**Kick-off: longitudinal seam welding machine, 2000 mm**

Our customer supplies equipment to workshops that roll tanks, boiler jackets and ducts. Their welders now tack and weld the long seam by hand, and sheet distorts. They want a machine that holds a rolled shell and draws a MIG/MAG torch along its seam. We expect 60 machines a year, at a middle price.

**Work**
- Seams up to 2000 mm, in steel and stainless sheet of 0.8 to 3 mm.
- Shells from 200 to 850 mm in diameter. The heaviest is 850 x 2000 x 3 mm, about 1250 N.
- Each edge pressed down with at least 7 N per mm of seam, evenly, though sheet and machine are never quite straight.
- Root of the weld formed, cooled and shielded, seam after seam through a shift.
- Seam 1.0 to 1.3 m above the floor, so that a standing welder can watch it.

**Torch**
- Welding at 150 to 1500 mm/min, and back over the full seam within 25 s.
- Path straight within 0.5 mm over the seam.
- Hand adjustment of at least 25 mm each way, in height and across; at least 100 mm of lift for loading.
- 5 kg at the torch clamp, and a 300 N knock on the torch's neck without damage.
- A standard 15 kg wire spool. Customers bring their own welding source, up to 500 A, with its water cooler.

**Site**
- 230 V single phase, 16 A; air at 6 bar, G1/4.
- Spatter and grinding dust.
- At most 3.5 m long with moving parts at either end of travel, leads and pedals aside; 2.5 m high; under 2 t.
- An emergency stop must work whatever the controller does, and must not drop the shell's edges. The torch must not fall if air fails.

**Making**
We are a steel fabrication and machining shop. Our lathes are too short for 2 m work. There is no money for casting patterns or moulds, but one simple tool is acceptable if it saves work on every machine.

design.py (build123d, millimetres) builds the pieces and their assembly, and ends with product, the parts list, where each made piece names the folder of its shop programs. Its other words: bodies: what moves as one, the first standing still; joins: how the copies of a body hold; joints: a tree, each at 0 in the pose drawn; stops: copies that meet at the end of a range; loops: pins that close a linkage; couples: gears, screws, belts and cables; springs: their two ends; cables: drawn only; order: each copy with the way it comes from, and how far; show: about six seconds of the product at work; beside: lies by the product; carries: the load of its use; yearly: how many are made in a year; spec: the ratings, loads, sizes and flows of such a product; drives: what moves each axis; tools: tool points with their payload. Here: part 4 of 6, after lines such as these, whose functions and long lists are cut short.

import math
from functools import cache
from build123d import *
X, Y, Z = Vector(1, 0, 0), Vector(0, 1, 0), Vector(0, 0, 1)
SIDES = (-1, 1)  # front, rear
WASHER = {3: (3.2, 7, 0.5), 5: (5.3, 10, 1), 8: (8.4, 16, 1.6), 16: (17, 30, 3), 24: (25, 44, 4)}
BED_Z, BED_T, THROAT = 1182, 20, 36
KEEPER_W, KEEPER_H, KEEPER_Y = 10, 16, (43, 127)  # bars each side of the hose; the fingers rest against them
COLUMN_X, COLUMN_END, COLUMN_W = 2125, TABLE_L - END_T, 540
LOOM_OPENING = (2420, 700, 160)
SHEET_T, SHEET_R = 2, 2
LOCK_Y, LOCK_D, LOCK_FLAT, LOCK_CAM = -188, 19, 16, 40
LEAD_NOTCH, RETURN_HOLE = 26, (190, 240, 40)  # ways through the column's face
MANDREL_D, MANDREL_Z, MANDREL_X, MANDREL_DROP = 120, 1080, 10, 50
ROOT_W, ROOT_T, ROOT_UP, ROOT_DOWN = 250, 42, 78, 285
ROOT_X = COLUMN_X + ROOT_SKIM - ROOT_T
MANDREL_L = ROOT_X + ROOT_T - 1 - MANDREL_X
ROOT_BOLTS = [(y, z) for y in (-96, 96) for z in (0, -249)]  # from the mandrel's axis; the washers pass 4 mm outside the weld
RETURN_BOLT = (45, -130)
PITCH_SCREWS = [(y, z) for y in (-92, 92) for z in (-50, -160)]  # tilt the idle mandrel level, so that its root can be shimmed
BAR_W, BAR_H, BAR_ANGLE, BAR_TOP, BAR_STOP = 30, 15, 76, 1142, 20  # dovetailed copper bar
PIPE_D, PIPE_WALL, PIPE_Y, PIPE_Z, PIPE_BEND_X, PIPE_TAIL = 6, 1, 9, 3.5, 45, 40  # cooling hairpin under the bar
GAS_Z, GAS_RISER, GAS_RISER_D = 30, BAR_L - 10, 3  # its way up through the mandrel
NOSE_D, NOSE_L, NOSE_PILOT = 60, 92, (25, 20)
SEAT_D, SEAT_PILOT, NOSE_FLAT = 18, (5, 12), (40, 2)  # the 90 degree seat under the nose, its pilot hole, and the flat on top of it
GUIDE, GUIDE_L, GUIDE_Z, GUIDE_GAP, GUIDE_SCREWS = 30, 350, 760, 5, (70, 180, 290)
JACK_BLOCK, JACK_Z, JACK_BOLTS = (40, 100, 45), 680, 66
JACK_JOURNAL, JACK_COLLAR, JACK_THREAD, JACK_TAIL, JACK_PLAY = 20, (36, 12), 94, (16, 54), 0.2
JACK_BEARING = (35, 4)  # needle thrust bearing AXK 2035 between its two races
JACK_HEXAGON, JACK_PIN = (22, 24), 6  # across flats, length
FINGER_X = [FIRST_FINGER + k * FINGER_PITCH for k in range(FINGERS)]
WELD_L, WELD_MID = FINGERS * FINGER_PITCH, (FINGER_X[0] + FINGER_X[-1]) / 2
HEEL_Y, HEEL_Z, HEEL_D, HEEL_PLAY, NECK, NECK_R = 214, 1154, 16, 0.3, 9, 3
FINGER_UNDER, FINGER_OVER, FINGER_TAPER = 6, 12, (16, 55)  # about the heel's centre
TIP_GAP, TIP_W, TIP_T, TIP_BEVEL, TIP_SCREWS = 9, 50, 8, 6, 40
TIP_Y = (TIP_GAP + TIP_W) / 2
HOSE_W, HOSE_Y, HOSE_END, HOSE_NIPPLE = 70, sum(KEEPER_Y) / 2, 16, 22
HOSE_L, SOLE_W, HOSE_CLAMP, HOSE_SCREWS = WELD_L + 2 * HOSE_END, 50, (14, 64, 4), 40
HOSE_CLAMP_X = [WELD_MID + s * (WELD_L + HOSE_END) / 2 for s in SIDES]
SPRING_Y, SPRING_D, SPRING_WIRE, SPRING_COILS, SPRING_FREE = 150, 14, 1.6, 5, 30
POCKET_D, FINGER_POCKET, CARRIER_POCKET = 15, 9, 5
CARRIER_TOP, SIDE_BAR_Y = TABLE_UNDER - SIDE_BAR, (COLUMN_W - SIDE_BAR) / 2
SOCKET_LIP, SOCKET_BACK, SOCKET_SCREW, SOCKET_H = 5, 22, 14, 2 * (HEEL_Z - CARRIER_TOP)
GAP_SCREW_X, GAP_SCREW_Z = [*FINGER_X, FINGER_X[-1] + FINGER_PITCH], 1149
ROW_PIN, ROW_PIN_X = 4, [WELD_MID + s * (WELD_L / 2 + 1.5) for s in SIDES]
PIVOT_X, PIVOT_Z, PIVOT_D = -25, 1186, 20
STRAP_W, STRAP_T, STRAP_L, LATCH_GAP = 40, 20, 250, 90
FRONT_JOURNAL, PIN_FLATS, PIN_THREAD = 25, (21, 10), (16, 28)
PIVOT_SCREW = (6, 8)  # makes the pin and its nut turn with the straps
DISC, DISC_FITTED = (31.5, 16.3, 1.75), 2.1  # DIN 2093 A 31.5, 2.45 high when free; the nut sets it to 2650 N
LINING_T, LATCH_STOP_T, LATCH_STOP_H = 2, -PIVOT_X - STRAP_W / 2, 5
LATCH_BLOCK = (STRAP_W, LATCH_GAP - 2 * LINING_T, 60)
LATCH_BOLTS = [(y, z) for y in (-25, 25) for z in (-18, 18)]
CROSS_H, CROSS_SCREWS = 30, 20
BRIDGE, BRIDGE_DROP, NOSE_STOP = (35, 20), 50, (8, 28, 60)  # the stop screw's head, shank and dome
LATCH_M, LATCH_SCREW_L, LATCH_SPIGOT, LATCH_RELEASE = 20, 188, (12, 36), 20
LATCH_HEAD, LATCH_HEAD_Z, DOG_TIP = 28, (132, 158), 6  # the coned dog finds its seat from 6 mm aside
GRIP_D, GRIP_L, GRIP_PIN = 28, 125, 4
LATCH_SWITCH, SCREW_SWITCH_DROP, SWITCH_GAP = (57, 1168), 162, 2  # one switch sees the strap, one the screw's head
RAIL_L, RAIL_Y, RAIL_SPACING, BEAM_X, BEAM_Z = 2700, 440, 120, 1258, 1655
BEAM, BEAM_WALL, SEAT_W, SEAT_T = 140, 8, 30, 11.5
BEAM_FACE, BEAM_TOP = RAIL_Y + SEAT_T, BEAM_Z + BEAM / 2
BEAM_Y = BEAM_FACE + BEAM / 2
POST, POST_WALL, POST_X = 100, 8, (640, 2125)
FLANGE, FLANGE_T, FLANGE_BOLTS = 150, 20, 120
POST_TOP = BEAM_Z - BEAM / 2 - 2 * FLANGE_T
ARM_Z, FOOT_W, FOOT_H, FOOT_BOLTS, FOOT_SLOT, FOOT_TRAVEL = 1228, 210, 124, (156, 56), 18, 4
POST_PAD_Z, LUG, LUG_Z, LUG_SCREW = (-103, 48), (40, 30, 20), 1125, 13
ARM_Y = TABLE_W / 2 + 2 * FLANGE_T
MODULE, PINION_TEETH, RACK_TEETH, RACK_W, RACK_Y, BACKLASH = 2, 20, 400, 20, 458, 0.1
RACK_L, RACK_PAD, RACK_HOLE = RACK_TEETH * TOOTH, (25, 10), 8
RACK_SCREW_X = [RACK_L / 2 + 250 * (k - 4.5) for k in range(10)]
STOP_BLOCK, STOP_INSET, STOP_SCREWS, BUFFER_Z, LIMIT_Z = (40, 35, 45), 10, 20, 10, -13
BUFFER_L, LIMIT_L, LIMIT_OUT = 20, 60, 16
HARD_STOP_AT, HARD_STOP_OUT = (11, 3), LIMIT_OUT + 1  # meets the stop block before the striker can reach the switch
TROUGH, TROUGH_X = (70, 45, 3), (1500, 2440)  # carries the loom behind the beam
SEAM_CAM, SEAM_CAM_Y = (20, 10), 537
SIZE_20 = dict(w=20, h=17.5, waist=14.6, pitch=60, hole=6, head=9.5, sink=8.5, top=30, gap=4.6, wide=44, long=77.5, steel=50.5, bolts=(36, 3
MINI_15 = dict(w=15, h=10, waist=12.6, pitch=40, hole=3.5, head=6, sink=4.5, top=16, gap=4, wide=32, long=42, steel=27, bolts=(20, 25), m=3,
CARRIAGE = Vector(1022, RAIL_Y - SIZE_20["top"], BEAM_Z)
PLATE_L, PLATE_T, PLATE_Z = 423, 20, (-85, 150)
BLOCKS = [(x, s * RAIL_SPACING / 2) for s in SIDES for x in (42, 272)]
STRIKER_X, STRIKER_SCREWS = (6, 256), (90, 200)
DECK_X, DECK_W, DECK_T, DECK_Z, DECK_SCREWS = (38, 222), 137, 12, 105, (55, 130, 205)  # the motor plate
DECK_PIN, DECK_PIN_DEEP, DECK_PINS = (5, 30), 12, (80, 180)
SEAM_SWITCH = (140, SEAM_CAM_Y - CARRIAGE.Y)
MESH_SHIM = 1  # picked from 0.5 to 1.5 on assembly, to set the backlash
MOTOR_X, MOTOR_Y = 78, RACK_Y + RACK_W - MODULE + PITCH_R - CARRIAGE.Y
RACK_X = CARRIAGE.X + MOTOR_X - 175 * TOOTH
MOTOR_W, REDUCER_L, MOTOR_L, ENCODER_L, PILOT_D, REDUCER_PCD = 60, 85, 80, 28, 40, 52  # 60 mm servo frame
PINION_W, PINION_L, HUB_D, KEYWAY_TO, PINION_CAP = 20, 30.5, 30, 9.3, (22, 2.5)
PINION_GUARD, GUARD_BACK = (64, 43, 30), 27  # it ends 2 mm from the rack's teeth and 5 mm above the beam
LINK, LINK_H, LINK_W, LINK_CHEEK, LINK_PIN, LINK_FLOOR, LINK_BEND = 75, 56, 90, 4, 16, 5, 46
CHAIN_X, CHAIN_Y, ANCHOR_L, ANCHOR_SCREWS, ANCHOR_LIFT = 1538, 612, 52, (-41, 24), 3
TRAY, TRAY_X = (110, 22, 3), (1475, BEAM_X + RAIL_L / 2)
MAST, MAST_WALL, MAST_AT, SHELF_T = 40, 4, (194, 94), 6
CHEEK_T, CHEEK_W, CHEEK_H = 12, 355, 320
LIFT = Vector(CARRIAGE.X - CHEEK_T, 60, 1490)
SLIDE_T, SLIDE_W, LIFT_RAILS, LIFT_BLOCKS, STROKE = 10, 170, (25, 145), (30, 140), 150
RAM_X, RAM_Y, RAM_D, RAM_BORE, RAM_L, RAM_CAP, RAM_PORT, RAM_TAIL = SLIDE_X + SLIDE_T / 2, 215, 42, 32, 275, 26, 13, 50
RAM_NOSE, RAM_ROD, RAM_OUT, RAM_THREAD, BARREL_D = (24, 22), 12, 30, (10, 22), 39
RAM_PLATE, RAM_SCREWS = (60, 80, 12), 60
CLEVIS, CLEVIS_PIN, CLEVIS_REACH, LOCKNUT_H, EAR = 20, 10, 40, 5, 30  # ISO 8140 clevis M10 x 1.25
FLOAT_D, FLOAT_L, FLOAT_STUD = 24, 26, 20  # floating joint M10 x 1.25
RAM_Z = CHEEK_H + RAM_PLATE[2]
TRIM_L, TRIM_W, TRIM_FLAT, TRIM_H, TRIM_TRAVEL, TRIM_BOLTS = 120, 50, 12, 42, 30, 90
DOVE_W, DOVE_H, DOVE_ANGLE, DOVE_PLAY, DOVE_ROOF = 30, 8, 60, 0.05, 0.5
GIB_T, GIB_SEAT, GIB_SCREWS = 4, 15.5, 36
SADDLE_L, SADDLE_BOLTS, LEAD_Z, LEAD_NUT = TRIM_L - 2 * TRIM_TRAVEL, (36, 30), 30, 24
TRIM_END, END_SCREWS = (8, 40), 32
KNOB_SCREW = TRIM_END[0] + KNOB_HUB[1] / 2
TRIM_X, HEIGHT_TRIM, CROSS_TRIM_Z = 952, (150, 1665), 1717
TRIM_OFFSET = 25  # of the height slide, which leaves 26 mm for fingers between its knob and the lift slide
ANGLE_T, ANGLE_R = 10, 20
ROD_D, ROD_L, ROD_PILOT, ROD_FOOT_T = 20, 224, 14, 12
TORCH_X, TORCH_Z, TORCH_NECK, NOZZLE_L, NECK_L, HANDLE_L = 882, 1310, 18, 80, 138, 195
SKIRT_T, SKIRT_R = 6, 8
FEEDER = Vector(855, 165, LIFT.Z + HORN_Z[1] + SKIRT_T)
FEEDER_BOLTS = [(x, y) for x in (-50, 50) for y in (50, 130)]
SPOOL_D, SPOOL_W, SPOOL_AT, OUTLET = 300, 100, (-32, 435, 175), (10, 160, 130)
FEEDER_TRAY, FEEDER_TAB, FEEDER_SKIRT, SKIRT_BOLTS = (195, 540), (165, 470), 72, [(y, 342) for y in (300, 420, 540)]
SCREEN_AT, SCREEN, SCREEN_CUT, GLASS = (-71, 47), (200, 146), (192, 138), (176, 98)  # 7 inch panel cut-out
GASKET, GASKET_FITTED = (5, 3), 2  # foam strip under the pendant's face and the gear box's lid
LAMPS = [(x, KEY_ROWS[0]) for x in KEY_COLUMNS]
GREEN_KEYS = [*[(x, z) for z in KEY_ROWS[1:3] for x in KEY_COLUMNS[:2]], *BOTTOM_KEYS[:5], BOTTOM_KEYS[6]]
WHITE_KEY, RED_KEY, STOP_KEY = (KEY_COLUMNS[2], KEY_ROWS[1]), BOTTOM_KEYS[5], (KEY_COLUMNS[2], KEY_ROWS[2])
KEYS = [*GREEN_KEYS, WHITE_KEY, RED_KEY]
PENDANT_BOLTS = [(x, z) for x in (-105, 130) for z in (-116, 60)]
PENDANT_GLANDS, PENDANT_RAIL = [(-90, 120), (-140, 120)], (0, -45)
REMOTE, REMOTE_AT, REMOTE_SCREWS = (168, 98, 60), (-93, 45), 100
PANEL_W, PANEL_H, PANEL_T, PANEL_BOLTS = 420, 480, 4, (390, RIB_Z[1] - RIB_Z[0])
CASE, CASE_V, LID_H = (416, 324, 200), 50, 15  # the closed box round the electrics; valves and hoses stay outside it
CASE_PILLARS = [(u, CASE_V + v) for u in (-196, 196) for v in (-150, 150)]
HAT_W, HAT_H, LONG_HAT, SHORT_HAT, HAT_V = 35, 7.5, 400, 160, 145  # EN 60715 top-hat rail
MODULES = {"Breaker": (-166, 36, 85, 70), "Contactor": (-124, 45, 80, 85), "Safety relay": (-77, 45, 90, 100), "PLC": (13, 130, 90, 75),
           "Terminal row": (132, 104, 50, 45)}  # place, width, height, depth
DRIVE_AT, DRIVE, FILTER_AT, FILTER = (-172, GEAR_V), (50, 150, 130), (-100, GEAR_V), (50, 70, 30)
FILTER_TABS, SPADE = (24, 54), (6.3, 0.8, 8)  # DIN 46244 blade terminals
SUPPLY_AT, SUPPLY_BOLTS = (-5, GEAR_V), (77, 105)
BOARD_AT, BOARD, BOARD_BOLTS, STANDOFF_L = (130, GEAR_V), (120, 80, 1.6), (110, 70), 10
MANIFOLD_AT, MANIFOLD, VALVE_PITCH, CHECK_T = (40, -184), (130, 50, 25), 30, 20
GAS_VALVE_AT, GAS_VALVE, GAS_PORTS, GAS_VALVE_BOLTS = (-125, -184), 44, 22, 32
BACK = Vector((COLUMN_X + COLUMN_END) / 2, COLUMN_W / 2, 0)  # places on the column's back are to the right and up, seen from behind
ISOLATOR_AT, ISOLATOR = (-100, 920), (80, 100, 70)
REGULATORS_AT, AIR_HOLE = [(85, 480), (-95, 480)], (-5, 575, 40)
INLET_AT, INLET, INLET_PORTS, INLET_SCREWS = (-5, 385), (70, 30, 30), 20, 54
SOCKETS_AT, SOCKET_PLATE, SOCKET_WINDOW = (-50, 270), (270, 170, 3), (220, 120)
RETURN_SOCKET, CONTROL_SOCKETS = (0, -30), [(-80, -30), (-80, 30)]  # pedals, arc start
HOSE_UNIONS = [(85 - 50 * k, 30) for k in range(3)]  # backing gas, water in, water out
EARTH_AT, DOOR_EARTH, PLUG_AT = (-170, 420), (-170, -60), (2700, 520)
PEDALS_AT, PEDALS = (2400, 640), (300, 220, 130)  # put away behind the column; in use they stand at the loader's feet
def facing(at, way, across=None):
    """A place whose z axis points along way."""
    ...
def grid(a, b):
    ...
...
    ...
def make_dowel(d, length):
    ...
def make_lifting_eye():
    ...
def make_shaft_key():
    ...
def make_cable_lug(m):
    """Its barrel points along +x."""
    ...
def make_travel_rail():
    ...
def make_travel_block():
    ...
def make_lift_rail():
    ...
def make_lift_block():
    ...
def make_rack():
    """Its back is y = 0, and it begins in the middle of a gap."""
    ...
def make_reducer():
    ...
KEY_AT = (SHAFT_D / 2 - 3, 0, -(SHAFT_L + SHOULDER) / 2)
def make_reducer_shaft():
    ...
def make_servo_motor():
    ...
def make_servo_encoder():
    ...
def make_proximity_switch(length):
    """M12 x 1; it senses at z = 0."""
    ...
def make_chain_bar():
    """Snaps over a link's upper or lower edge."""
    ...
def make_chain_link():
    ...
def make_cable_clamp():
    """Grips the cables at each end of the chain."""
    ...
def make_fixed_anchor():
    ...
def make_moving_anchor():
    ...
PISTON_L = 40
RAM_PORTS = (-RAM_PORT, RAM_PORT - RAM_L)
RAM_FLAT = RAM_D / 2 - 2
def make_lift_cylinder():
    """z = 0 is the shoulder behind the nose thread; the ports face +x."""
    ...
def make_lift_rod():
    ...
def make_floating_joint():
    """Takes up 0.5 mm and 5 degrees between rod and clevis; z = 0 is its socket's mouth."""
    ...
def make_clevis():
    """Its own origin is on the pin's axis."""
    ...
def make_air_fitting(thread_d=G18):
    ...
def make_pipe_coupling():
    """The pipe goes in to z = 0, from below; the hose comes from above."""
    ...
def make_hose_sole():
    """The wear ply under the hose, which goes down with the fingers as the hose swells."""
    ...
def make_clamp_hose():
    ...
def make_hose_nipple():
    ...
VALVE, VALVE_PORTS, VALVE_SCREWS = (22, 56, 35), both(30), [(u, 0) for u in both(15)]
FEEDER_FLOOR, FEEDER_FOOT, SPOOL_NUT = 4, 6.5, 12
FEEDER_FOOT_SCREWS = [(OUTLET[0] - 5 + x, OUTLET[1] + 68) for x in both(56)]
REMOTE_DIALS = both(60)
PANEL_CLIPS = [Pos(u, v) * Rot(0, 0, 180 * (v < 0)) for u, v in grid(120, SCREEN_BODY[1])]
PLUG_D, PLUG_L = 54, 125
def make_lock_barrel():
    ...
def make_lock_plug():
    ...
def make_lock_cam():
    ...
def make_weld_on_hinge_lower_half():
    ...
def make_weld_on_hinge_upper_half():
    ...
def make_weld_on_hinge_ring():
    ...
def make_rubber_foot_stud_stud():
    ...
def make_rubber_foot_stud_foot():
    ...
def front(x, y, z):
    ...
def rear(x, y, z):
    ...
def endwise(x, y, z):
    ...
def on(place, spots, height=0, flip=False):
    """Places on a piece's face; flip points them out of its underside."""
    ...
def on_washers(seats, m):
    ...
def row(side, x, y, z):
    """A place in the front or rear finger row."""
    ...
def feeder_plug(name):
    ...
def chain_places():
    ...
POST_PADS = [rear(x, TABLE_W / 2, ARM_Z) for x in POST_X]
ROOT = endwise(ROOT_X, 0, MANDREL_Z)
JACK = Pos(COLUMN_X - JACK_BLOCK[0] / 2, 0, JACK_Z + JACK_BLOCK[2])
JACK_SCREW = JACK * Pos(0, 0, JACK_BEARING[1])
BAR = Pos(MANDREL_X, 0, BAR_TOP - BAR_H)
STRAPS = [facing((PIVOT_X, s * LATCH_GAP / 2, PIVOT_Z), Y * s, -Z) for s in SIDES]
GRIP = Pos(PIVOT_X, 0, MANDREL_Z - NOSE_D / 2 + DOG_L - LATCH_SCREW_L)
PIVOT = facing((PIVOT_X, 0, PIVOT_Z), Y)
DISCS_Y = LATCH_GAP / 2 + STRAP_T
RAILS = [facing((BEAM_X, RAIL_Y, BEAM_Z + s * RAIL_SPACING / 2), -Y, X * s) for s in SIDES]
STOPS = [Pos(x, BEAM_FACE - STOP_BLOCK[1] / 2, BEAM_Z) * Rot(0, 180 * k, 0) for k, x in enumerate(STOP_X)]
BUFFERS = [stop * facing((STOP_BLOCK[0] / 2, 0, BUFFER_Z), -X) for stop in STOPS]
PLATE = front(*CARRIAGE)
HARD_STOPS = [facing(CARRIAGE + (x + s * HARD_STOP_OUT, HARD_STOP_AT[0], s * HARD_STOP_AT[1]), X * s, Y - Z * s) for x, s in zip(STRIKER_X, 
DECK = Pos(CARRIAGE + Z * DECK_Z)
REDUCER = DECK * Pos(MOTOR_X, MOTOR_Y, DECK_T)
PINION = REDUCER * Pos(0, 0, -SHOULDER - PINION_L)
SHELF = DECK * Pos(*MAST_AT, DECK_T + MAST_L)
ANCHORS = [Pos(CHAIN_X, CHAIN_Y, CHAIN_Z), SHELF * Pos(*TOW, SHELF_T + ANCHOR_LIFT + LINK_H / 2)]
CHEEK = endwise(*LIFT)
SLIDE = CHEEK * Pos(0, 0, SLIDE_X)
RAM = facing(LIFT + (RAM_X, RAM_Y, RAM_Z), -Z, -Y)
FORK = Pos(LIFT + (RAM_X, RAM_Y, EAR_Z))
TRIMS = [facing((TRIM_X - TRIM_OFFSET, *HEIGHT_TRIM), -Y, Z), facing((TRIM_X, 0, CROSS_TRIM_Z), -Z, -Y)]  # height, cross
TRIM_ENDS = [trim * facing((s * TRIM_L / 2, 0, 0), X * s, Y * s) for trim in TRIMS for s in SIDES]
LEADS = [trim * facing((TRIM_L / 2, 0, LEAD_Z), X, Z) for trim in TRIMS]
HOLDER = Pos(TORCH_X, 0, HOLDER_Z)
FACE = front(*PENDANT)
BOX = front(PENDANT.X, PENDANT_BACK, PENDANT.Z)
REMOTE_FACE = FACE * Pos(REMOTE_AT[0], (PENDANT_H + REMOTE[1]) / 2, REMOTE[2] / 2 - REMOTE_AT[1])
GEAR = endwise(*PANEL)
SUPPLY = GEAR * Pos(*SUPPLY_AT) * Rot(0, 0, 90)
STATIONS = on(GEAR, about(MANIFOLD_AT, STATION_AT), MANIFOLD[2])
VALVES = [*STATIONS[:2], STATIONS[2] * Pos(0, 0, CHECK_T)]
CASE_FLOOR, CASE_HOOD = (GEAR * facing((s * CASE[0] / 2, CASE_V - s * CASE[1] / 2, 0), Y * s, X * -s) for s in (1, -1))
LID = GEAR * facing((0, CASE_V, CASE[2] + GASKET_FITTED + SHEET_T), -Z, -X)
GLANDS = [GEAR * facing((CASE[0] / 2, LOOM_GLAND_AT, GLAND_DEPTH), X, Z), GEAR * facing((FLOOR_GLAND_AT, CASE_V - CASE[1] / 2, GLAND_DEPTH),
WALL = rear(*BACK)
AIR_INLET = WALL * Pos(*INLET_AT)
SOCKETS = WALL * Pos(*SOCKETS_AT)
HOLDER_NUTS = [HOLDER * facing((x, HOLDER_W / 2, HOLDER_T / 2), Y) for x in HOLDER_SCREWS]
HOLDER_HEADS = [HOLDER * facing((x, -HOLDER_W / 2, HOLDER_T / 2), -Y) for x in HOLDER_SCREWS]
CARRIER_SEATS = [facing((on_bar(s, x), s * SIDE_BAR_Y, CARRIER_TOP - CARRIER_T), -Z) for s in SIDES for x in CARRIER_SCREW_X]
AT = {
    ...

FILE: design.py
    "Row pin": [Pos(x, s * (HEEL_Y + 1), CARRIER_TOP) for s in SIDES for x in ROW_PIN_X],
    "Finger": [row(s, x, HEEL_Y, HEEL_Z) for s in SIDES for x in FINGER_X],
    "Finger tip": [row(s, x, TIP_Y, HEEL_Z - FINGER_UNDER) for s in SIDES for x in FINGER_X],
    "Tip screw": [row(s, x + u, TIP_Y, HEEL_Z + FINGER_OVER) for s in SIDES for x in FINGER_X for u in both(TIP_SCREWS)],
    "Return spring": [row(s, x, SPRING_Y, CARRIER_TOP - CARRIER_POCKET) for s in SIDES for x in FINGER_X],
    "Clamp hose": [Pos(WELD_MID, s * HOSE_Y, BED_Z - KEEPER_H / 2) for s in SIDES],
    "Hose sole": [Pos(WELD_MID, s * HOSE_Y, BED_Z - KEEPER_H / 2) for s in SIDES],
    "Hose nipple": [endwise(WELD_MID + HOSE_L / 2, s * HOSE_Y, BED_Z - KEEPER_H / 2) for s in SIDES],
    "Hose clamp": [facing((x, s * HOSE_Y, BED_Z - KEEPER_H), -Z, X) for s in SIDES for x in HOSE_CLAMP_X],
    "Hose screw": [facing((x, s * HOSE_Y + y, BED_Z - KEEPER_H - HOSE_CLAMP[2]), -Z) for s in SIDES for x in HOSE_CLAMP_X for y in both(HOSE_SCREWS)],
    "Carrier washer": CARRIER_SEATS,
    "Carrier screw": on_washers(CARRIER_SEATS, 8),
    "Gap screw": [facing((on_bar(s, x), s * (HEEL_Y + SOCKET_BACK + 40), GAP_SCREW_Z), Y * s) for s in SIDES for x in GAP_SCREW_X],
    "Gap nut": [facing((on_bar(s, x), s * COLUMN_W / 2, GAP_SCREW_Z), Y * s, X) for s in SIDES for x in GAP_SCREW_X],
    # Mandrel and jack
    "Mandrel": [Pos(MANDREL_X, 0, MANDREL_Z)],
    "Mandrel nose": [facing((MANDREL_X, 0, MANDREL_Z), -X, -Z)],
    "Root plate": [ROOT],
    "Backing bar": [BAR],
    "Cooling pipe": [BAR],
    "Pipe coupling": [BAR * facing((PIPE_END, s * PIPE_Y, PIPE_Z), X, Z) for s in SIDES],
    "Purge fitting": [endwise(MANDREL_X + MANDREL_L, 0, MANDREL_Z + GAS_Z)],
    "Bar screw": [Pos(MANDREL_X + BAR_STOP, 0, BAR_TOP - BAR_H + 7)],
    "Root washer": on(ROOT, ROOT_BOLTS, flip=True),
    "Root bolt": on(ROOT, ROOT_BOLTS, -WASHER[24][2], flip=True),
    "Guide screw": [facing((COLUMN_X - GUIDE / 2, s * (ROOT_W / 2 + 45), GUIDE_Z + z), Y * s) for s in SIDES for z in GUIDE_SCREWS],
    "Pitch screw": on(ROOT, PITCH_SCREWS, ROOT_T - 30, flip=True),
    "Return lug": [facing((ROOT_X, RETURN_BOLT[0], MANDREL_Z + RETURN_BOLT[1]), -X, -Z)],
    "Return bolt": on(ROOT, [RETURN_BOLT], -3, flip=True),
    "Jack block": [JACK * Pos(0, 0, -JACK_BLOCK[2])],
    "Jack block screw": [JACK * facing((12.5 - JACK_BLOCK[0] / 2, y, -JACK_BLOCK[2] / 2), -X) for y in both(JACK_BOLTS)],
    "Jack bearing": [JACK],
    "Jack screw": [JACK_SCREW],
    "Jack washer": on(JACK, [(0, 0)], -JACK_BLOCK[2] - JACK_PLAY, flip=True),
    "Jack hexagon": [JACK_SCREW * Pos(0, 0, JACK_PIN_Z)],
    "Jack pin": [JACK_SCREW * facing((0, -JACK_HEXAGON[0] / 2, JACK_PIN_Z), Y)],
    # Latch
    "Latch block": [Pos(PIVOT_X, 0, PIVOT_Z)],
    "Latch stop": [endwise(-LATCH_STOP_T, 0, PIVOT_Z)],
    "Latch block screw": [facing((10.5 - LATCH_STOP_T - LATCH_BLOCK[0], y, PIVOT_Z + z), -X) for y, z in LATCH_BOLTS],
    "Latch strap": STRAPS[:1],
    "Rear latch strap": STRAPS[1:],
    "Latch crosspiece": [Pos(PIVOT_X, 0, PIVOT_Z - STRAP_L + CROSS_H / 2)],
    "Latch bridge": [Pos(PIVOT_X, 0, PIVOT_Z - BRIDGE_DROP)],
    "Nose stop": [Pos(PIVOT_X, 0, MANDREL_Z + NOSE_D / 2 - NOSE_FLAT[1])],
    "Nose stop nut": [facing((PIVOT_X, 0, PIVOT_Z - BRIDGE_DROP - BRIDGE[1] / 2), -Z)],
    "Strap screw": [at for side in STRAPS for at in on(side, STRAP_SCREWS, STRAP_T - 8.5)],
    "Latch pin": [PIVOT],
    "Pivot screw": [STRAPS[0] * facing((0, -(FRONT_JOURNAL - 0.05) / 2 - PIVOT_SCREW[1], STRAP_T / 2), -Y)],
    "Latch lining": [PIVOT * Pos(0, 0, LATCH_BLOCK[1] / 2)],
    "Latch spring": [PIVOT * Pos(0, 0, DISCS_Y), *on(PIVOT, [(0, 0)], DISCS_Y + 2 * DISC_FITTED, flip=True)],
    "Pivot nut": [PIVOT * Pos(0, 0, DISCS_Y + 2 * DISC_FITTED)],
    "Latch screw": [GRIP],
    "Latch grip": [GRIP],
    "Grip pin": [GRIP * facing((0, -GRIP_D / 2, -LATCH_SPIGOT[1] / 2), Y)],
    "Latch switch": [facing((PIVOT_X + STRAP_W / 2 + SWITCH_GAP, *LATCH_SWITCH), -X)],
    "Latch switch nut": [facing((0, *LATCH_SWITCH), -X, Y)],
    "Screw switch": [facing((PIVOT_X, LATCH_HEAD / 2 + SWITCH_GAP, PIVOT_Z - SCREW_SWITCH_DROP), -Y)],
    "Screw switch nut": on(STRAPS[1], [(SCREW_SWITCH_DROP, 0)], STRAP_T),
    # Posts and guide beam
    "Post pad": POST_PADS,
    "Post lug": [Pos(x, ARM_Y - FLANGE_T, LUG_Z) for x in POST_X],
    "Push screw": [facing((x, ARM_Y - FLANGE_T + LUG_SCREW, ARM_Z - FOOT_H / 2 - 50), -Z) for x in POST_X],
    "Post foot": [pad * Pos(0, 0, FLANGE_T) for pad in POST_PADS],
    "Post arm": [facing((x, ARM_Y, ARM_Z), Y, -Z) for x in POST_X],
    "Post": [facing((x, BEAM_Y, ARM_Z), Z, Y) for x in POST_X],
    "Post cap": [Pos(x, BEAM_Y, POST_TOP) for x in POST_X],
    "Foot washer": [at for pad in POST_PADS for at in on(pad, grid(*FOOT_BOLTS), 2 * FLANGE_T)],
    "Foot screw": [at for pad in POST_PADS for at in on(pad, grid(*FOOT_BOLTS), 2 * FLANGE_T + WASHER[16][2])],
    "Beam flange": [Pos(x, BEAM_Y, POST_TOP + FLANGE_T) for x in POST_X],
    "Flange screw": [at for x in POST_X for at in on(Pos(x, BEAM_Y, POST_TOP), grid(FLANGE_BOLTS, FLANGE_BOLTS), flip=True)],
    "Guide beam": [endwise(BEAM_X, BEAM_Y, BEAM_Z)],
    "Rail seat": [rail * Pos(0, 0, -SEAT_T) for rail in RAILS],
    "Rack seat": [Pos(RACK_X, RACK_Y, BEAM_TOP)],
    "Seam cam": [Pos(CARRIAGE.X + SEAM_SWITCH[0] - TORCH_X, SEAM_CAM_Y, BEAM_TOP)],
    "Chain tray": [Pos(TRAY_X[0], CHAIN_Y, BEAM_TOP)],
    "Cable trough": [Pos(TROUGH_X[0], BEAM_Y + (BEAM + TROUGH[0]) / 2, BEAM_Z - BEAM / 2 + 10)],
    "Travel rail": RAILS,
    "Rail screw": [at for rail in RAILS for at in on(rail, [(x, 0) for x in rail_holes(SIZE_20, RAIL_L)], SIZE_20["h"] - SIZE_20["sink"])],
    "Rack": [Pos(RACK_X, RACK_Y, BEAM_TOP + RACK_PAD[1])],
    "Rack screw": [Pos(RACK_X + x, RACK_Y + RACK_HOLE, BEAM_TOP + RACK_PAD[1] + RACK_W - 6.5) for x in RACK_SCREW_X],
    "Stop block": STOPS,
    "Stop screw": [stop * facing((x, 6.5 - STOP_BLOCK[1] / 2, 0), -Y) for stop in STOPS for x in both(STOP_SCREWS)],
    "Buffer": BUFFERS,
    "Buffer stud": BUFFERS,
    "Limit switch": [stop * facing((STOP_BLOCK[0] / 2 + LIMIT_OUT, 0, LIMIT_Z), X) for stop in STOPS],
    "Limit switch nut": [stop * facing((STOP_BLOCK[0] / 2, 0, LIMIT_Z), X, Y) for stop in STOPS],
    # Carriage and its drive
    "Travel block": on(PLATE, BLOCKS, -SIZE_20["top"]),
    "Carriage plate": [PLATE],
    "Block screw": on(PLATE, [spot for at in BLOCKS for spot in about(at, grid(*SIZE_20["bolts"]))], PLATE_T - 5.5),
    "Striker": [Pos(CARRIAGE)],
    "Striker screw": on(PLATE, [(x, 0) for x in STRIKER_SCREWS], PLATE_T - 8.5),
    "Hard stop screw": HARD_STOPS,

    "Hard stop nut": [screw * Pos(0, 0, -HARD_STOP_OUT) for screw in HARD_STOPS],
    "Mesh shim": on(PLATE, [(0, DECK_Z)], -MESH_SHIM),
    "Motor plate": [DECK],
    "Motor plate screw": on(PLATE, [(x, DECK_Z + DECK_T / 2) for x in DECK_SCREWS], PLATE_T - 6.5),
    "Motor plate pin": on(PLATE, [(x, DECK_Z + DECK_T / 2) for x in DECK_PINS], -MESH_SHIM - 11),
    "Seam switch": [facing((CARRIAGE.X + SEAM_SWITCH[0], SEAM_CAM_Y, BEAM_TOP + SEAM_CAM[1] + 2 * SWITCH_GAP), -Z)],
    "Seam switch nut": on(DECK, [SEAM_SWITCH], DECK_T),
    "Chain mast": [DECK * Pos(*MAST_AT, DECK_T)],
    "Chain shelf": [SHELF],
    "Reducer": [REDUCER],
    "Reducer shaft": [REDUCER],
    "Servo motor": [REDUCER * Pos(0, 0, REDUCER_L)],
    "Servo encoder": [REDUCER * Pos(0, 0, REDUCER_L + MOTOR_L)],
    "Reducer screw": on(REDUCER, reducer_bolts(), -DECK_T, flip=True),
    "Shaft key": [REDUCER * Pos(KEY_AT)],
    "Pinion": [PINION],
    "Pinion cap": on(PINION, [(0, 0)], flip=True),
    "Pinion screw": on(PINION, [(0, 0)], -PINION_CAP[1], flip=True),
    "Pinion guard": [DECK * Pos(MOTOR_X, MOTOR_Y + GUARD_BACK, -PINION_GUARD[2]) * Rot(0, 0, 180)],
    "Fixed anchor": ANCHORS[:1],
    "Chain link": chain_places(),
    "Chain bar": [link * Pos(LINK / 2, 0, 0) * Rot(turn, 0, 0) for link in chain_places() for turn in (0, 180)],
    "Moving anchor": ANCHORS[1:],
    "Cable clamp": ANCHORS,
    "Fixed anchor screw": on(ANCHORS[0], [(ANCHOR_SCREWS[0], y) for y in both(ANCHOR_SCREWS[1])], LINK_FLOOR - LINK_H / 2),
    "Fixed anchor nut": on(ANCHORS[0], [(ANCHOR_SCREWS[0], y) for y in both(ANCHOR_SCREWS[1])], -TRAY[2] - LINK_H / 2, flip=True),
    "Moving anchor screw": on(ANCHORS[1], [(ANCHOR_SCREWS[0], y) for y in both(ANCHOR_SCREWS[1])], LINK_FLOOR - LINK_H / 2),
    # Air lift
    "Side plate": [CHEEK],
    "Side plate screw": on(CHEEK, CHEEK_BOLTS, flip=True),
    "Lift slide": [SLIDE],
    "Lift rail": [at * Rot(0, 0, 90) for at in on(SLIDE, [(y, CHEEK_H / 2) for y in LIFT_RAILS], SLIDE_T)],
    "Lift rail screw": on(SLIDE, [(y, CHEEK_H / 2 + z) for y in LIFT_RAILS for z in rail_holes(MINI_15, CHEEK_H)], SLIDE_T + MINI_15["h"] - MINI_15["sink"]),
    "Lift block": [at * Rot(0, 0, 90) for at in on(SLIDE, [(y, z) for y in LIFT_RAILS for z in LIFT_BLOCKS], SLIDE_T)],
    "Lift block screw": on(CHEEK, LIFT_BLOCK_SCREWS, CHEEK_T - 3.5),
    "Cylinder plate": [Pos(LIFT + (RAM_X, RAM_Y, CHEEK_H))],
    "Cylinder plate screw": [Pos(LIFT + (CHEEK_T / 2, RAM_Y + y, RAM_Z)) for y in both(RAM_SCREWS)],
    "Lift cylinder": [RAM],
    "Lift rod": [RAM],
    "Cylinder nut": [RAM * Pos(0, 0, RAM_PLATE[2])],
    "Rod nut": [RAM * Pos(0, 0, RAM_OUT + z) for z in (0, LOCKNUT_H + FLOAT_L)],
    "Floating joint": [RAM * Pos(0, 0, RAM_OUT + LOCKNUT_H)],
    "Clevis": [FORK],
    "Clevis pin": [FORK * facing((CLEVIS / 2, 0, 0), -X)],
    "Clevis clip": [FORK * facing((-CLEVIS / 2, 0, 0), -X, Z)],
    "Throttle elbow": [RAM * facing((RAM_FLAT, 0, z), X, way) for z, way in zip(RAM_PORTS, (-Z, -Y))],
    "Reed switch": [RAM * Pos(0, 0, -1.5 * PISTON_L - z) * Rot(0, 0, 180) for z in (0, STROKE)],
    # Trim slides and torch: the height slide's copies come first
    "Trim block": [Pos(TRIM_X - TRIM_OFFSET, *HEIGHT_TRIM)],
    "Trim block screw": on(SLIDE, TRIM_BLOCK_SCREWS, SLIDE_T),
    "Trim base": TRIMS,
    "Height base screw": on(TRIMS[0], [(x, 0) for x in both(TRIM_BOLTS)], TRIM_FLAT + DOVE_H - 5.5),
    "Cross base screw": on(TRIMS[1], [(x, 0) for x in both(TRIM_BOLTS)], TRIM_FLAT + DOVE_H - 5.5),
    "Trim saddle": TRIMS,
    "Trim gib": [trim * Pos(0, 0, TRIM_FLAT) for trim in TRIMS],
    "Gib screw": [trim * facing((x, GIB_SEAT + 16, GIB_Z), Y) for trim in TRIMS for x in both(GIB_SCREWS)],
    "Gib nut": [trim * facing((x, TRIM_W / 2, GIB_Z), Y, X) for trim in TRIMS for x in both(GIB_SCREWS)],
    "Trim end": TRIM_ENDS,
    "Trim end screw": [at for end in TRIM_ENDS for at in on(end, [(u, TRIM_FLAT / 2) for u in both(END_SCREWS)], TRIM_END[0])],
    "Lead screw": LEADS,
    "Height knob": [LEADS[0] * Pos(0, 0, TRIM_END[0] + 0.1)],
    "Trim knob": [LEADS[1] * Pos(0, 0, TRIM_END[0] + 0.1)],
    "Knob screw": [lead * facing((LEAD_FLAT + 8, 0, KNOB_SCREW + 0.1), X) for lead in LEADS],
    "Trim angle": [facing((TRIM_X, ANGLE_Y, CROSS_TRIM_Z + ANGLE_T), -Z, -Y)],
    "Angle screw": on(TRIMS[0], grid(*SADDLE_BOLTS), TRIM_H + ANGLE_T),
    "Rod foot": [TRIMS[1] * Pos(0, 0, TRIM_H)],
    "Rod foot screw": on(TRIMS[1], grid(*SADDLE_BOLTS), TRIM_H + ROD_FOOT_T),
    "Torch rod": [Pos(TRIM_X, 0, CROSS_TRIM_Z - TRIM_H - ROD_FOOT_T)],
    "Torch holder": [HOLDER],
    "Holder washer": HOLDER_HEADS + HOLDER_NUTS,
    "Holder screw": on_washers(HOLDER_HEADS, 5),
    "Holder nut": on_washers(HOLDER_NUTS, 5),
    "Torch nozzle": [Pos(TORCH_X, 0, TORCH_Z)],
    "Torch neck": [Pos(TORCH_X, 0, TORCH_Z + NOZZLE_L)],
    "Torch handle": [Pos(TORCH_X, 0, TORCH_Z + NOZZLE_L + NECK_L)],
    # Wire feeder
    "Feeder tray": [facing((LIFT.X, FEEDER.Y, FEEDER.Z), -Z, -X)],
    "Feeder tray screw": on(CHEEK, SKIRT_BOLTS, -SKIRT_T, flip=True),
    "Feeder frame": [Pos(FEEDER)],
    "Feeder drive": [Pos(FEEDER)],
    "Wire spool": [endwise(*(FEEDER + SPOOL_AT))],
    "Spool nut": [endwise(*(FEEDER + SPOOL_AT + X * SPOOL_W))],
    "Feeder foot screw": on(Pos(FEEDER), FEEDER_FOOT_SCREWS, FEEDER_FLOOR + FEEDER_FOOT),
    "Feeder screw": on(Pos(FEEDER), FEEDER_BOLTS, FEEDER_FLOOR),
    # Pendant and remote
    "Pendant box": [BOX],
    "Pendant spacer": on(BOX, PENDANT_BOLTS, flip=True),
    "Pendant screw": on(BOX, PENDANT_BOLTS, SHEET_T),
    "Pendant pillar": on(BOX, PILLARS, SHEET_T),
    "Pillar screw": on(BOX, PILLARS, flip=True),
    "Pendant face": [FACE * Pos(0, 0, -SHEET_T)],
    "Pendant gasket": on(FACE, [(0, 0)], -SHEET_T, flip=True),
    "Face screw": on(FACE, PILLARS),
    "Touch panel": on(FACE, [SCREEN_AT]),
    "Touch glass": on(FACE, [SCREEN_AT]),
    "Panel clip": [FACE * Pos(*SCREEN_AT) * at for at in PANEL_CLIPS],
    "Button bezel": on(FACE, KEYS),
    "Green cap": on(FACE, GREEN_KEYS),
    "White cap": on(FACE, [WHITE_KEY]),
    "Red cap": on(FACE, [RED_KEY]),
    "Button nut": on(FACE, KEYS),
    "Button contacts": on(FACE, KEYS),
    "Stop head": on(FACE, [STOP_KEY]),
    "Stop contacts": on(FACE, [STOP_KEY]),
    "Signal lamp": on(FACE, LAMPS),
    "Lamp nut": on(FACE, LAMPS, -SHEET_T, flip=True),
    "Cable gland": on(BOX, PENDANT_GLANDS, flip=True),
    "Gland nut": on(BOX, PENDANT_GLANDS, SHEET_T),
    "Pendant rail": on(BOX, [PENDANT_RAIL], SHEET_T),
    "Pendant rail screw": on(BOX, hat_screws(PENDANT_RAIL, SHORT_HAT), SHEET_T + 1),
    "Pendant rail nut": on(BOX, hat_screws(PENDANT_RAIL, SHORT_HAT), flip=True),
    "Remote case": [REMOTE_FACE],
    "Remote display": on(REMOTE_FACE, [(x, 22) for x in REMOTE_DIALS], -1),
    "Remote knob": on(REMOTE_FACE, [(x - 3, -24) for x in REMOTE_DIALS], -1),
    "Remote screw": [REMOTE_FACE * facing((x, -REMOTE[1] / 2 - SHEET_T, -REMOTE[2] / 2), -Y) for x in both(REMOTE_SCREWS)],
    # Electrics and air in and behind the column
    "Gear panel": [GEAR * Pos(0, 0, -PANEL_T)],
    "Gear panel screw": on(GEAR, grid(*PANEL_BOLTS)),
    "Case floor": [CASE_FLOOR],
    "Case hood": [CASE_HOOD],
    "Case pillar": on(GEAR, CASE_PILLARS),
    "Case pillar screw": on(GEAR, CASE_PILLARS, -PANEL_T, flip=True),
    "Case lid": [LID],
    "Lid gasket": on(LID, [(0, 0)], SHEET_T),
    "Lid screw": on(GEAR, CASE_PILLARS, CASE[2] + GASKET_FITTED + SHEET_T),
    "Loom gland": GLANDS[:1],
    "Loom gland nut": on(GLANDS[0], [(0, 0)], -SHEET_T, flip=True),
    "Floor gland": GLANDS[1:],
    "Floor gland nut": on(GLANDS[1], [(0, 0)], -SHEET_T, flip=True),
    "Cabinet rail": on(GEAR, [(0, HAT_V)]),
    "Hat rail screw": on(GEAR, hat_screws((0, HAT_V), LONG_HAT), 1),
    "Breaker": on(GEAR, [(MODULES["Breaker"][0], HAT_V)]),
    "Contactor": on(GEAR, [(MODULES["Contactor"][0], HAT_V)]),
    "Safety relay": on(GEAR, [(MODULES["Safety relay"][0], HAT_V)]),
    "PLC": on(GEAR, [(MODULES["PLC"][0], HAT_V)]),
    "Terminal row": [*on(GEAR, [(MODULES["Terminal row"][0], HAT_V)]), *on(BOX, [PENDANT_RAIL], SHEET_T)],
    "Servo drive": on(GEAR, [DRIVE_AT]),
    "Mains filter": on(GEAR, [FILTER_AT]),
    "Filter pole": on(GEAR, about(FILTER_AT, [(u, 0) for u in both(FILTER_TABS[0])])),
    "Gear screw": on(GEAR, PANEL_SCREWS, 3),
    "Power supply": [SUPPLY],
    "Supply cover": [SUPPLY],
    "Supply washer": on(GEAR, about(SUPPLY_AT, grid(*SUPPLY_BOLTS)), -PANEL_T, flip=True),
    "Supply screw": on(GEAR, about(SUPPLY_AT, grid(*SUPPLY_BOLTS)), -PANEL_T - WASHER[3][2], flip=True),
    "Board standoff": on(GEAR, about(BOARD_AT, grid(*BOARD_BOLTS))),
    "Relay board": on(GEAR, [BOARD_AT], STANDOFF_L),
    "Board screw": on(GEAR, about(BOARD_AT, grid(*BOARD_BOLTS)), STANDOFF_L + BOARD[2]),
    "Valve manifold": on(GEAR, [MANIFOLD_AT]),
    "Clamp valve": VALVES[:2],
    "Lift check": STATIONS[2:],
    "Solenoid valve": VALVES[2:],
    "Clamp valve screw": [at for body in VALVES[:2] for at in on(body, VALVE_SCREWS, VALVE[2])],
    "Lift valve screw": on(VALVES[2], VALVE_SCREWS, VALVE[2]),
    "Gas valve": on(GEAR, [GAS_VALVE_AT]),
    "Gas fitting": on(GEAR, about(GAS_VALVE_AT, [(0, v) for v in both(GAS_PORTS)]), MANIFOLD[2]),
    "Manifold screw": on(GEAR, MANIFOLD_SCREWS, MANIFOLD[2]),
    "Port plug": [valve * Pos(0, VALVE_PORTS[0], VALVE[2]) for valve in VALVES[:2]],
    "Valve fitting": [*[valve * Pos(0, VALVE_PORTS[1], VALVE[2]) for valve in VALVES], VALVES[2] * Pos(0, VALVE_PORTS[0], VALVE[2]),
                      *[GEAR * Pos(*MANIFOLD_AT) * facing((s * MANIFOLD[0] / 2, 0, MANIFOLD[2] / 2), X * s) for s in SIDES]],
    "Clamp regulator": on(WALL, REGULATORS_AT[:1]),
    "Lift regulator": on(WALL, REGULATORS_AT[1:]),
    "Regulator fitting": [unit * facing((s * REGULATOR[0] / 2, 0, REGULATOR[2] / 2), X * s) for unit in on(WALL, REGULATORS_AT) for s in SIDES],
    "Air inlet": [AIR_INLET],
    "Inlet screw": on(AIR_INLET, [(u, 0) for u in both(INLET_SCREWS)], INLET[2]),
    "Inlet fitting": [AIR_INLET * facing((u, INLET[1] / 2, INLET[2] / 2), Y) for u in both(INLET_PORTS)],
    "Isolator": on(WALL, [ISOLATOR_AT]),
    "Socket plate": [SOCKETS],
    "Wall screw": on(WALL, [*ear_screws(ISOLATOR_AT, ISOLATOR), *REGULATOR_SCREWS, *SOCKET_PLATE_SCREWS], SOCKET_PLATE[2]),
    "Welding socket": on(SOCKETS, [RETURN_SOCKET], SOCKET_PLATE[2]),
    "Welding socket nut": on(SOCKETS, [RETURN_SOCKET], flip=True),
    "Control socket": on(SOCKETS, CONTROL_SOCKETS, SOCKET_PLATE[2]),
    "Control socket nut": on(SOCKETS, CONTROL_SOCKETS, flip=True),
    "Gas union": on(SOCKETS, HOSE_UNIONS[:1], SOCKET_PLATE[2]),
    "Gas union nut": on(SOCKETS, HOSE_UNIONS[:1], flip=True),
    "Water union": on(SOCKETS, HOSE_UNIONS[1:], SOCKET_PLATE[2]),
    "Water union nut": on(SOCKETS, HOSE_UNIONS[1:], flip=True),
    "Earth lug": [WALL * Pos(*EARTH_AT) * Rot(0, 0, 90)],
    "Earth stud": on(WALL, [EARTH_AT], 2),
    "Loom grommet": [rear(LOOM_OPENING[0], BACK.Y, LOOM_OPENING[1])],
    "Air grommet": on(WALL, [AIR_HOLE[:2]]),
    "Return grommet": [facing((COLUMN_X, *RETURN_HOLE[:2]), -X)],
    "Mains plug": [front(*PLUG_AT, PLUG_D / 2)],
    "Foot switch": [Pos(*PEDALS_AT)],
    "Foot stop": [Pos(*PEDALS_AT) * Pos(0, 20 - PEDALS[1] / 2, PEDALS[2])],
    "Welding plug": [feeder_plug("Welding plug")],
    "Gas nipple": [feeder_plug("Gas nipple")],
    "Feeder plug": [feeder_plug("Feeder plug")],
}

if __name__ == "__main__":
    assembly = Compound(children=[
        *[at * make_floor_pad() for at in AT["Floor pad"]],  # Floor pad
        *[at * make_leg() for at in AT["Leg"]],  # Leg
        *[at * make_nose_cap() for at in AT["Nose cap"]],  # Nose cap
        *[at * make_tube_cap() for at in AT["Tube cap"]],  # Tube cap
        *[at * make_leg_liner() for at in AT["Leg liner"]],  # Leg liner
        *[at * make_cross_tube() for at in AT["Cross tube"]],  # Cross tube
        *[at * make_prop_pad() for at in AT["Prop pad"]],  # Prop pad
        *[at * make_prop_flange() for at in AT["Prop flange"]],  # Prop flange
        *[at * make_prop_foot() for at in AT["Prop foot"]],  # Prop foot
        *[at * make_prop_head() for at in AT["Prop head"]],  # Prop head
        *[at * make_prop_upright() for at in AT["Prop upright"]],  # Prop upright
        *[at * make_cap_screw(10, 22) for at in AT["Prop screw"]],  # Prop screw
        *[at * make_column_floor() for at in AT["Column floor"]],  # Column floor
        *[at * make_column_face() for at in AT["Column face"]],  # Column face
        *[at * make_column_front() for at in AT["Column front"]],  # Column front
        *[at * make_column_back() for at in AT["Column back"]],  # Column back
        *[at * make_column_rib() for at in AT["Column rib"]],  # Column rib
        *[at * make_door_frame() for at in AT["Door frame"]],  # Door frame
        *[at * make_root_guide() for at in AT["Root guide"]],  # Root guide
        *[at * make_door() for at in AT["Door"]],  # Door
        *[at * make_door_earth_stud() for at in AT["Door earth stud"]],  # Door earth stud
        *[at * make_cable_lug(5) for at in AT["Door earth lug"]],  # Door earth lug
        *[at * make_lock_nut(5) for at in AT["Door earth nut"]],  # Door earth nut
        *[at * make_weld_on_hinge_lower_half() for at in AT["Hinge pin half"]],  # Hinge pin half
        *[at * make_weld_on_hinge_ring() for at in AT["Hinge ring"]],  # Hinge ring
        *[at * make_weld_on_hinge_upper_half() for at in AT["Hinge socket half"]],  # Hinge socket half
        *[at * make_lock_barrel() for at in AT["Lock barrel"]],  # Lock barrel
        *[at * make_lock_plug() for at in AT["Lock plug"]],  # Lock plug
        *[at * make_lock_cam() for at in AT["Lock cam"]],  # Lock cam
        *[at * make_button_screw(4, 8) for at in AT["Cam screw"]],  # Cam screw
        *[at * make_nut(LOCK_D, 3, 22) for at in AT["Lock nut"]],  # Lock nut
        *[at * make_table_tube() for at in AT["Table tube"]],  # Table tube
        *[at * make_table_bed() for at in AT["Table bed"]],  # Table bed
        *[at * make_table_slope() for at in AT["Table slope"]],  # Table slope
        *[at * make_throat_plate() for at in AT["Throat plate"]],  # Throat plate
        *[at * make_side_bar() for at in AT["Side bar"]],  # Side bar
        *[at * make_hose_keeper() for at in AT["Hose keeper"]],  # Hose keeper
        *[at * make_seam_gauge() for at in AT["Seam gauge"]],  # Seam gauge
        *[at * make_latch_end_plate() for at in AT["Latch end plate"]],  # Latch end plate
        *[at * make_column_end_plate() for at in AT["Column end plate"]],  # Column end plate
        *[at * make_eye_boss() for at in AT["Eye boss"]],  # Eye boss
        *[at * make_lifting_eye() for at in AT["Lifting eye"]],  # Lifting eye
        *[at * make_front_carrier() for at in AT["Front carrier"]],  # Front carrier
        *[at * make_rear_carrier() for at in AT["Rear carrier"]],  # Rear carrier
        *[at * make_heel_rail() for at in AT["Heel rail"]],  # Heel rail
        *[at * make_cap_screw(6, 20) for at in AT["Heel rail screw"]],  # Heel rail screw
        *[at * make_dowel(ROW_PIN, SOCKET_H) for at in AT["Row pin"]],  # Row pin
        *[at * make_finger() for at in AT["Finger"]],  # Finger
        *[at * make_finger_tip() for at in AT["Finger tip"]],  # Finger tip
        *[at * make_button_screw(5, 16) for at in AT["Tip screw"]],  # Tip screw
        *[at * make_return_spring() for at in AT["Return spring"]],  # Return spring
        *[at * make_clamp_hose() for at in AT["Clamp hose"]],  # Clamp hose
        *[at * make_hose_sole() for at in AT["Hose sole"]],  # Hose sole
        *[at * make_hose_nipple() for at in AT["Hose nipple"]],  # Hose nipple
        *[at * make_hose_clamp() for at in AT["Hose clamp"]],  # Hose clamp
        *[at * make_button_screw(5, 30) for at in AT["Hose screw"]],  # Hose screw
        *[at * make_washer(8) for at in AT["Carrier washer"]],  # Carrier washer
        *[at * make_cap_screw(8, 25) for at in AT["Carrier screw"]],  # Carrier screw
        *[at * make_set_screw(8, 40) for at in AT["Gap screw"]],  # Gap screw
        *[at * make_nut(8, 4) for at in AT["Gap nut"]],  # Gap nut
        *[at * make_mandrel() for at in AT["Mandrel"]],  # Mandrel
        *[at * make_mandrel_nose() for at in AT["Mandrel nose"]],  # Mandrel nose
        *[at * make_root_plate() for at in AT["Root plate"]],  # Root plate
        *[at * make_backing_bar() for at in AT["Backing bar"]],  # Backing bar
        *[at * make_cooling_pipe() for at in AT["Cooling pipe"]],  # Cooling pipe
        *[at * make_pipe_coupling() for at in AT["Pipe coupling"]],  # Pipe coupling
        *[at * make_air_fitting(10) for at in AT["Purge fitting"]],  # Purge fitting
        *[at * make_cap_screw(6, 16) for at in AT["Bar screw"]],  # Bar screw
        *[at * make_washer(24) for at in AT["Root washer"]],  # Root washer
        *[at * make_hex_bolt(24, 70) for at in AT["Root bolt"]],  # Root bolt
        *[at * make_cap_screw(12, 45) for at in AT["Guide screw"]],  # Guide screw
        *[at * make_set_screw(10, 30) for at in AT["Pitch screw"]],  # Pitch screw
        *[at * make_cable_lug(12) for at in AT["Return lug"]],  # Return lug
        *[at * make_hex_bolt(12, 20) for at in AT["Return bolt"]],  # Return bolt
        *[at * make_jack_block() for at in AT["Jack block"]],  # Jack block
        *[at * make_cap_screw(12, 45) for at in AT["Jack block screw"]],  # Jack block screw
        *[at * make_ring(JACK_BEARING[0], JACK_JOURNAL + 0.05, JACK_BEARING[1]) for at in AT["Jack bearing"]],  # Jack bearing
        *[at * make_jack_screw() for at in AT["Jack screw"]],  # Jack screw
        *[at * make_washer(16) for at in AT["Jack washer"]],  # Jack washer
        *[at * make_jack_hexagon() for at in AT["Jack hexagon"]],  # Jack hexagon
        *[at * make_dowel(JACK_PIN, JACK_HEXAGON[0]) for at in AT["Jack pin"]],  # Jack pin
        *[at * make_latch_block() for at in AT["Latch block"]],  # Latch block
        *[at * make_latch_stop() for at in AT["Latch stop"]],  # Latch stop
        *[at * make_cap_screw(10, 50) for at in AT["Latch block screw"]],  # Latch block screw
        *[at * make_latch_strap() for at in AT["Latch strap"]],  # Latch strap
        *[at * make_rear_latch_strap() for at in AT["Rear latch strap"]],  # Rear latch strap
        *[at * make_latch_crosspiece() for at in AT["Latch crosspiece"]],  # Latch crosspiece
        *[at * make_latch_bridge() for at in AT["Latch bridge"]],  # Latch bridge
        *[at * make_nose_stop() for at in AT["Nose stop"]],  # Nose stop
        *[at * make_nut(12, 6) for at in AT["Nose stop nut"]],  # Nose stop nut
        *[at * make_cap_screw(8, 25) for at in AT["Strap screw"]],  # Strap screw
        *[at * make_latch_pin() for at in AT["Latch pin"]],  # Latch pin
        *[at * make_set_screw(*PIVOT_SCREW) for at in AT["Pivot screw"]],  # Pivot screw
        *[at * make_ring(STRAP_W, PIVOT_D + 0.2, LINING_T) for at in AT["Latch lining"]],  # Latch lining
        *[at * make_latch_spring() for at in AT["Latch spring"]],  # Latch spring
        *[at * make_pivot_nut() for at in AT["Pivot nut"]],  # Pivot nut
        *[at * make_latch_screw() for at in AT["Latch screw"]],  # Latch screw
        *[at * make_latch_grip() for at in AT["Latch grip"]],  # Latch grip
        *[at * make_dowel(GRIP_PIN, GRIP_D) for at in AT["Grip pin"]],  # Grip pin
        *[at * make_proximity_switch(26) for at in AT["Latch switch"]],  # Latch switch
        *[at * make_nut(12, 2.5, 17) for at in AT["Latch switch nut"]],  # Latch switch nut
        *[at * make_proximity_switch(LIMIT_L) for at in AT["Screw switch"]],  # Screw switch
        *[at * make_nut(12, 2.5, 17) for at in AT["Screw switch nut"]],  # Screw switch nut
        *[at * make_post_pad() for at in AT["Post pad"]],  # Post pad
        *[at * make_post_lug() for at in AT["Post lug"]],  # Post lug
        *[at * make_hex_bolt(12, 50) for at in AT["Push screw"]],  # Push screw
        *[at * make_post_foot() for at in AT["Post foot"]],  # Post foot
        *[at * make_post_arm() for at in AT["Post arm"]],  # Post arm
        *[at * make_post() for at in AT["Post"]],  # Post
        *[at * make_post_cap() for at in AT["Post cap"]],  # Post cap
        *[at * make_washer(16) for at in AT["Foot washer"]],  # Foot washer
        *[at * make_cap_screw(16, 40) for at in AT["Foot screw"]],  # Foot screw
        *[at * make_beam_flange() for at in AT["Beam flange"]],  # Beam flange
        *[at * make_cap_screw(12, 35) for at in AT["Flange screw"]],  # Flange screw
        *[at * make_guide_beam() for at in AT["Guide beam"]],  # Guide beam
        *[at * make_rail_seat() for at in AT["Rail seat"]],  # Rail seat
        *[at * make_rack_seat() for at in AT["Rack seat"]],  # Rack seat
        *[at * make_seam_cam() for at in AT["Seam cam"]],  # Seam cam
        *[at * make_chain_tray() for at in AT["Chain tray"]],  # Chain tray
        *[at * make_cable_trough() for at in AT["Cable trough"]],  # Cable trough
        *[at * make_travel_rail() for at in AT["Travel rail"]],  # Travel rail
        *[at * make_cap_screw(5, 16) for at in AT["Rail screw"]],  # Rail screw
        *[at * make_rack() for at in AT["Rack"]],  # Rack
        *[at * make_cap_screw(6, 20) for at in AT["Rack screw"]],  # Rack screw
        *[at * make_stop_block() for at in AT["Stop block"]],  # Stop block
        *[at * make_cap_screw(6, 35) for at in AT["Stop screw"]],  # Stop screw
        *[at * make_rubber_foot_stud_foot() for at in AT["Buffer"]],  # Buffer
        *[at * make_rubber_foot_stud_stud() for at in AT["Buffer stud"]],  # Buffer stud
        *[at * make_proximity_switch(LIMIT_L) for at in AT["Limit switch"]],  # Limit switch
        *[at * make_nut(12, 2.5, 17) for at in AT["Limit switch nut"]],  # Limit switch nut
        *[at * make_travel_block() for at in AT["Travel block"]],  # Travel block
        *[at * make_carriage_plate() for at in AT["Carriage plate"]],  # Carriage plate
        *[at * make_cap_screw(5, 20) for at in AT["Block screw"]],  # Block screw
        *[at * make_striker() for at in AT["Striker"]],  # Striker
        *[at * make_cap_screw(8, 25) for at in AT["Striker screw"]],  # Striker screw
        *[at * make_set_screw(6, 30) for at in AT["Hard stop screw"]],  # Hard stop screw
        *[at * make_nut(6, 3) for at in AT["Hard stop nut"]],  # Hard stop nut
        *[at * make_mesh_shim() for at in AT["Mesh shim"]],  # Mesh shim
        *[at * make_motor_plate() for at in AT["Motor plate"]],  # Motor plate
        *[at * make_cap_screw(6, 25) for at in AT["Motor plate screw"]],  # Motor plate screw
        *[at * make_dowel(*DECK_PIN) for at in AT["Motor plate pin"]],  # Motor plate pin
        *[at * make_proximity_switch(LIMIT_L) for at in AT["Seam switch"]],  # Seam switch
        *[at * make_nut(12, 2.5, 17) for at in AT["Seam switch nut"]],  # Seam switch nut
        *[at * make_chain_mast() for at in AT["Chain mast"]],  # Chain mast
        *[at * make_chain_shelf() for at in AT["Chain shelf"]],  # Chain shelf
        *[at * make_reducer() for at in AT["Reducer"]],  # Reducer
        *[at * make_reducer_shaft() for at in AT["Reducer shaft"]],  # Reducer shaft
        *[at * make_servo_motor() for at in AT["Servo motor"]],  # Servo motor
        *[at * make_servo_encoder() for at in AT["Servo encoder"]],  # Servo encoder
        *[at * make_button_screw(5, 20) for at in AT["Reducer screw"]],  # Reducer screw
        *[at * make_shaft_key() for at in AT["Shaft key"]],  # Shaft key
        *[at * make_pinion() for at in AT["Pinion"]],  # Pinion
        *[at * make_pinion_cap() for at in AT["Pinion cap"]],  # Pinion cap
        *[at * make_button_screw(5, 12) for at in AT["Pinion screw"]],  # Pinion screw
        *[at * make_pinion_guard() for at in AT["Pinion guard"]],  # Pinion guard
        *[at * make_fixed_anchor() for at in AT["Fixed anchor"]],  # Fixed anchor
        *[at * make_chain_link() for at in AT["Chain link"]],  # Chain link
        *[at * make_chain_bar() for at in AT["Chain bar"]],  # Chain bar

        *[at * make_moving_anchor() for at in AT["Moving anchor"]],  # Moving anchor
        *[at * make_cable_clamp() for at in AT["Cable clamp"]],  # Cable clamp
        *[at * make_button_screw(5, 16) for at in AT["Fixed anchor screw"]],  # Fixed anchor screw
        *[at * make_lock_nut(5) for at in AT["Fixed anchor nut"]],  # Fixed anchor nut
        *[at * make_button_screw(5, 16) for at in AT["Moving anchor screw"]],  # Moving anchor screw
        *[at * make_side_plate() for at in AT["Side plate"]],  # Side plate
        *[at * make_cap_screw(8, 30) for at in AT["Side plate screw"]],  # Side plate screw
        *[at * make_lift_slide() for at in AT["Lift slide"]],  # Lift slide
        *[at * make_lift_rail() for at in AT["Lift rail"]],  # Lift rail
        *[at * make_cap_screw(3, 12) for at in AT["Lift rail screw"]],  # Lift rail screw
        *[at * make_lift_block() for at in AT["Lift block"]],  # Lift block
        *[at * make_cap_screw(3, 12) for at in AT["Lift block screw"]],  # Lift block screw
        *[at * make_cylinder_plate() for at in AT["Cylinder plate"]],  # Cylinder plate
        *[at * make_cap_screw(6, 25) for at in AT["Cylinder plate screw"]],  # Cylinder plate screw
        *[at * make_lift_cylinder() for at in AT["Lift cylinder"]],  # Lift cylinder
        *[at * make_lift_rod() for at in AT["Lift rod"]],  # Lift rod
        *[at * make_nut(RAM_NOSE[0], 8, 32) for at in AT["Cylinder nut"]],  # Cylinder nut
        *[at * make_nut(10, LOCKNUT_H) for at in AT["Rod nut"]],  # Rod nut
        *[at * make_floating_joint() for at in AT["Floating joint"]],  # Floating joint
        *[at * make_clevis() for at in AT["Clevis"]],  # Clevis
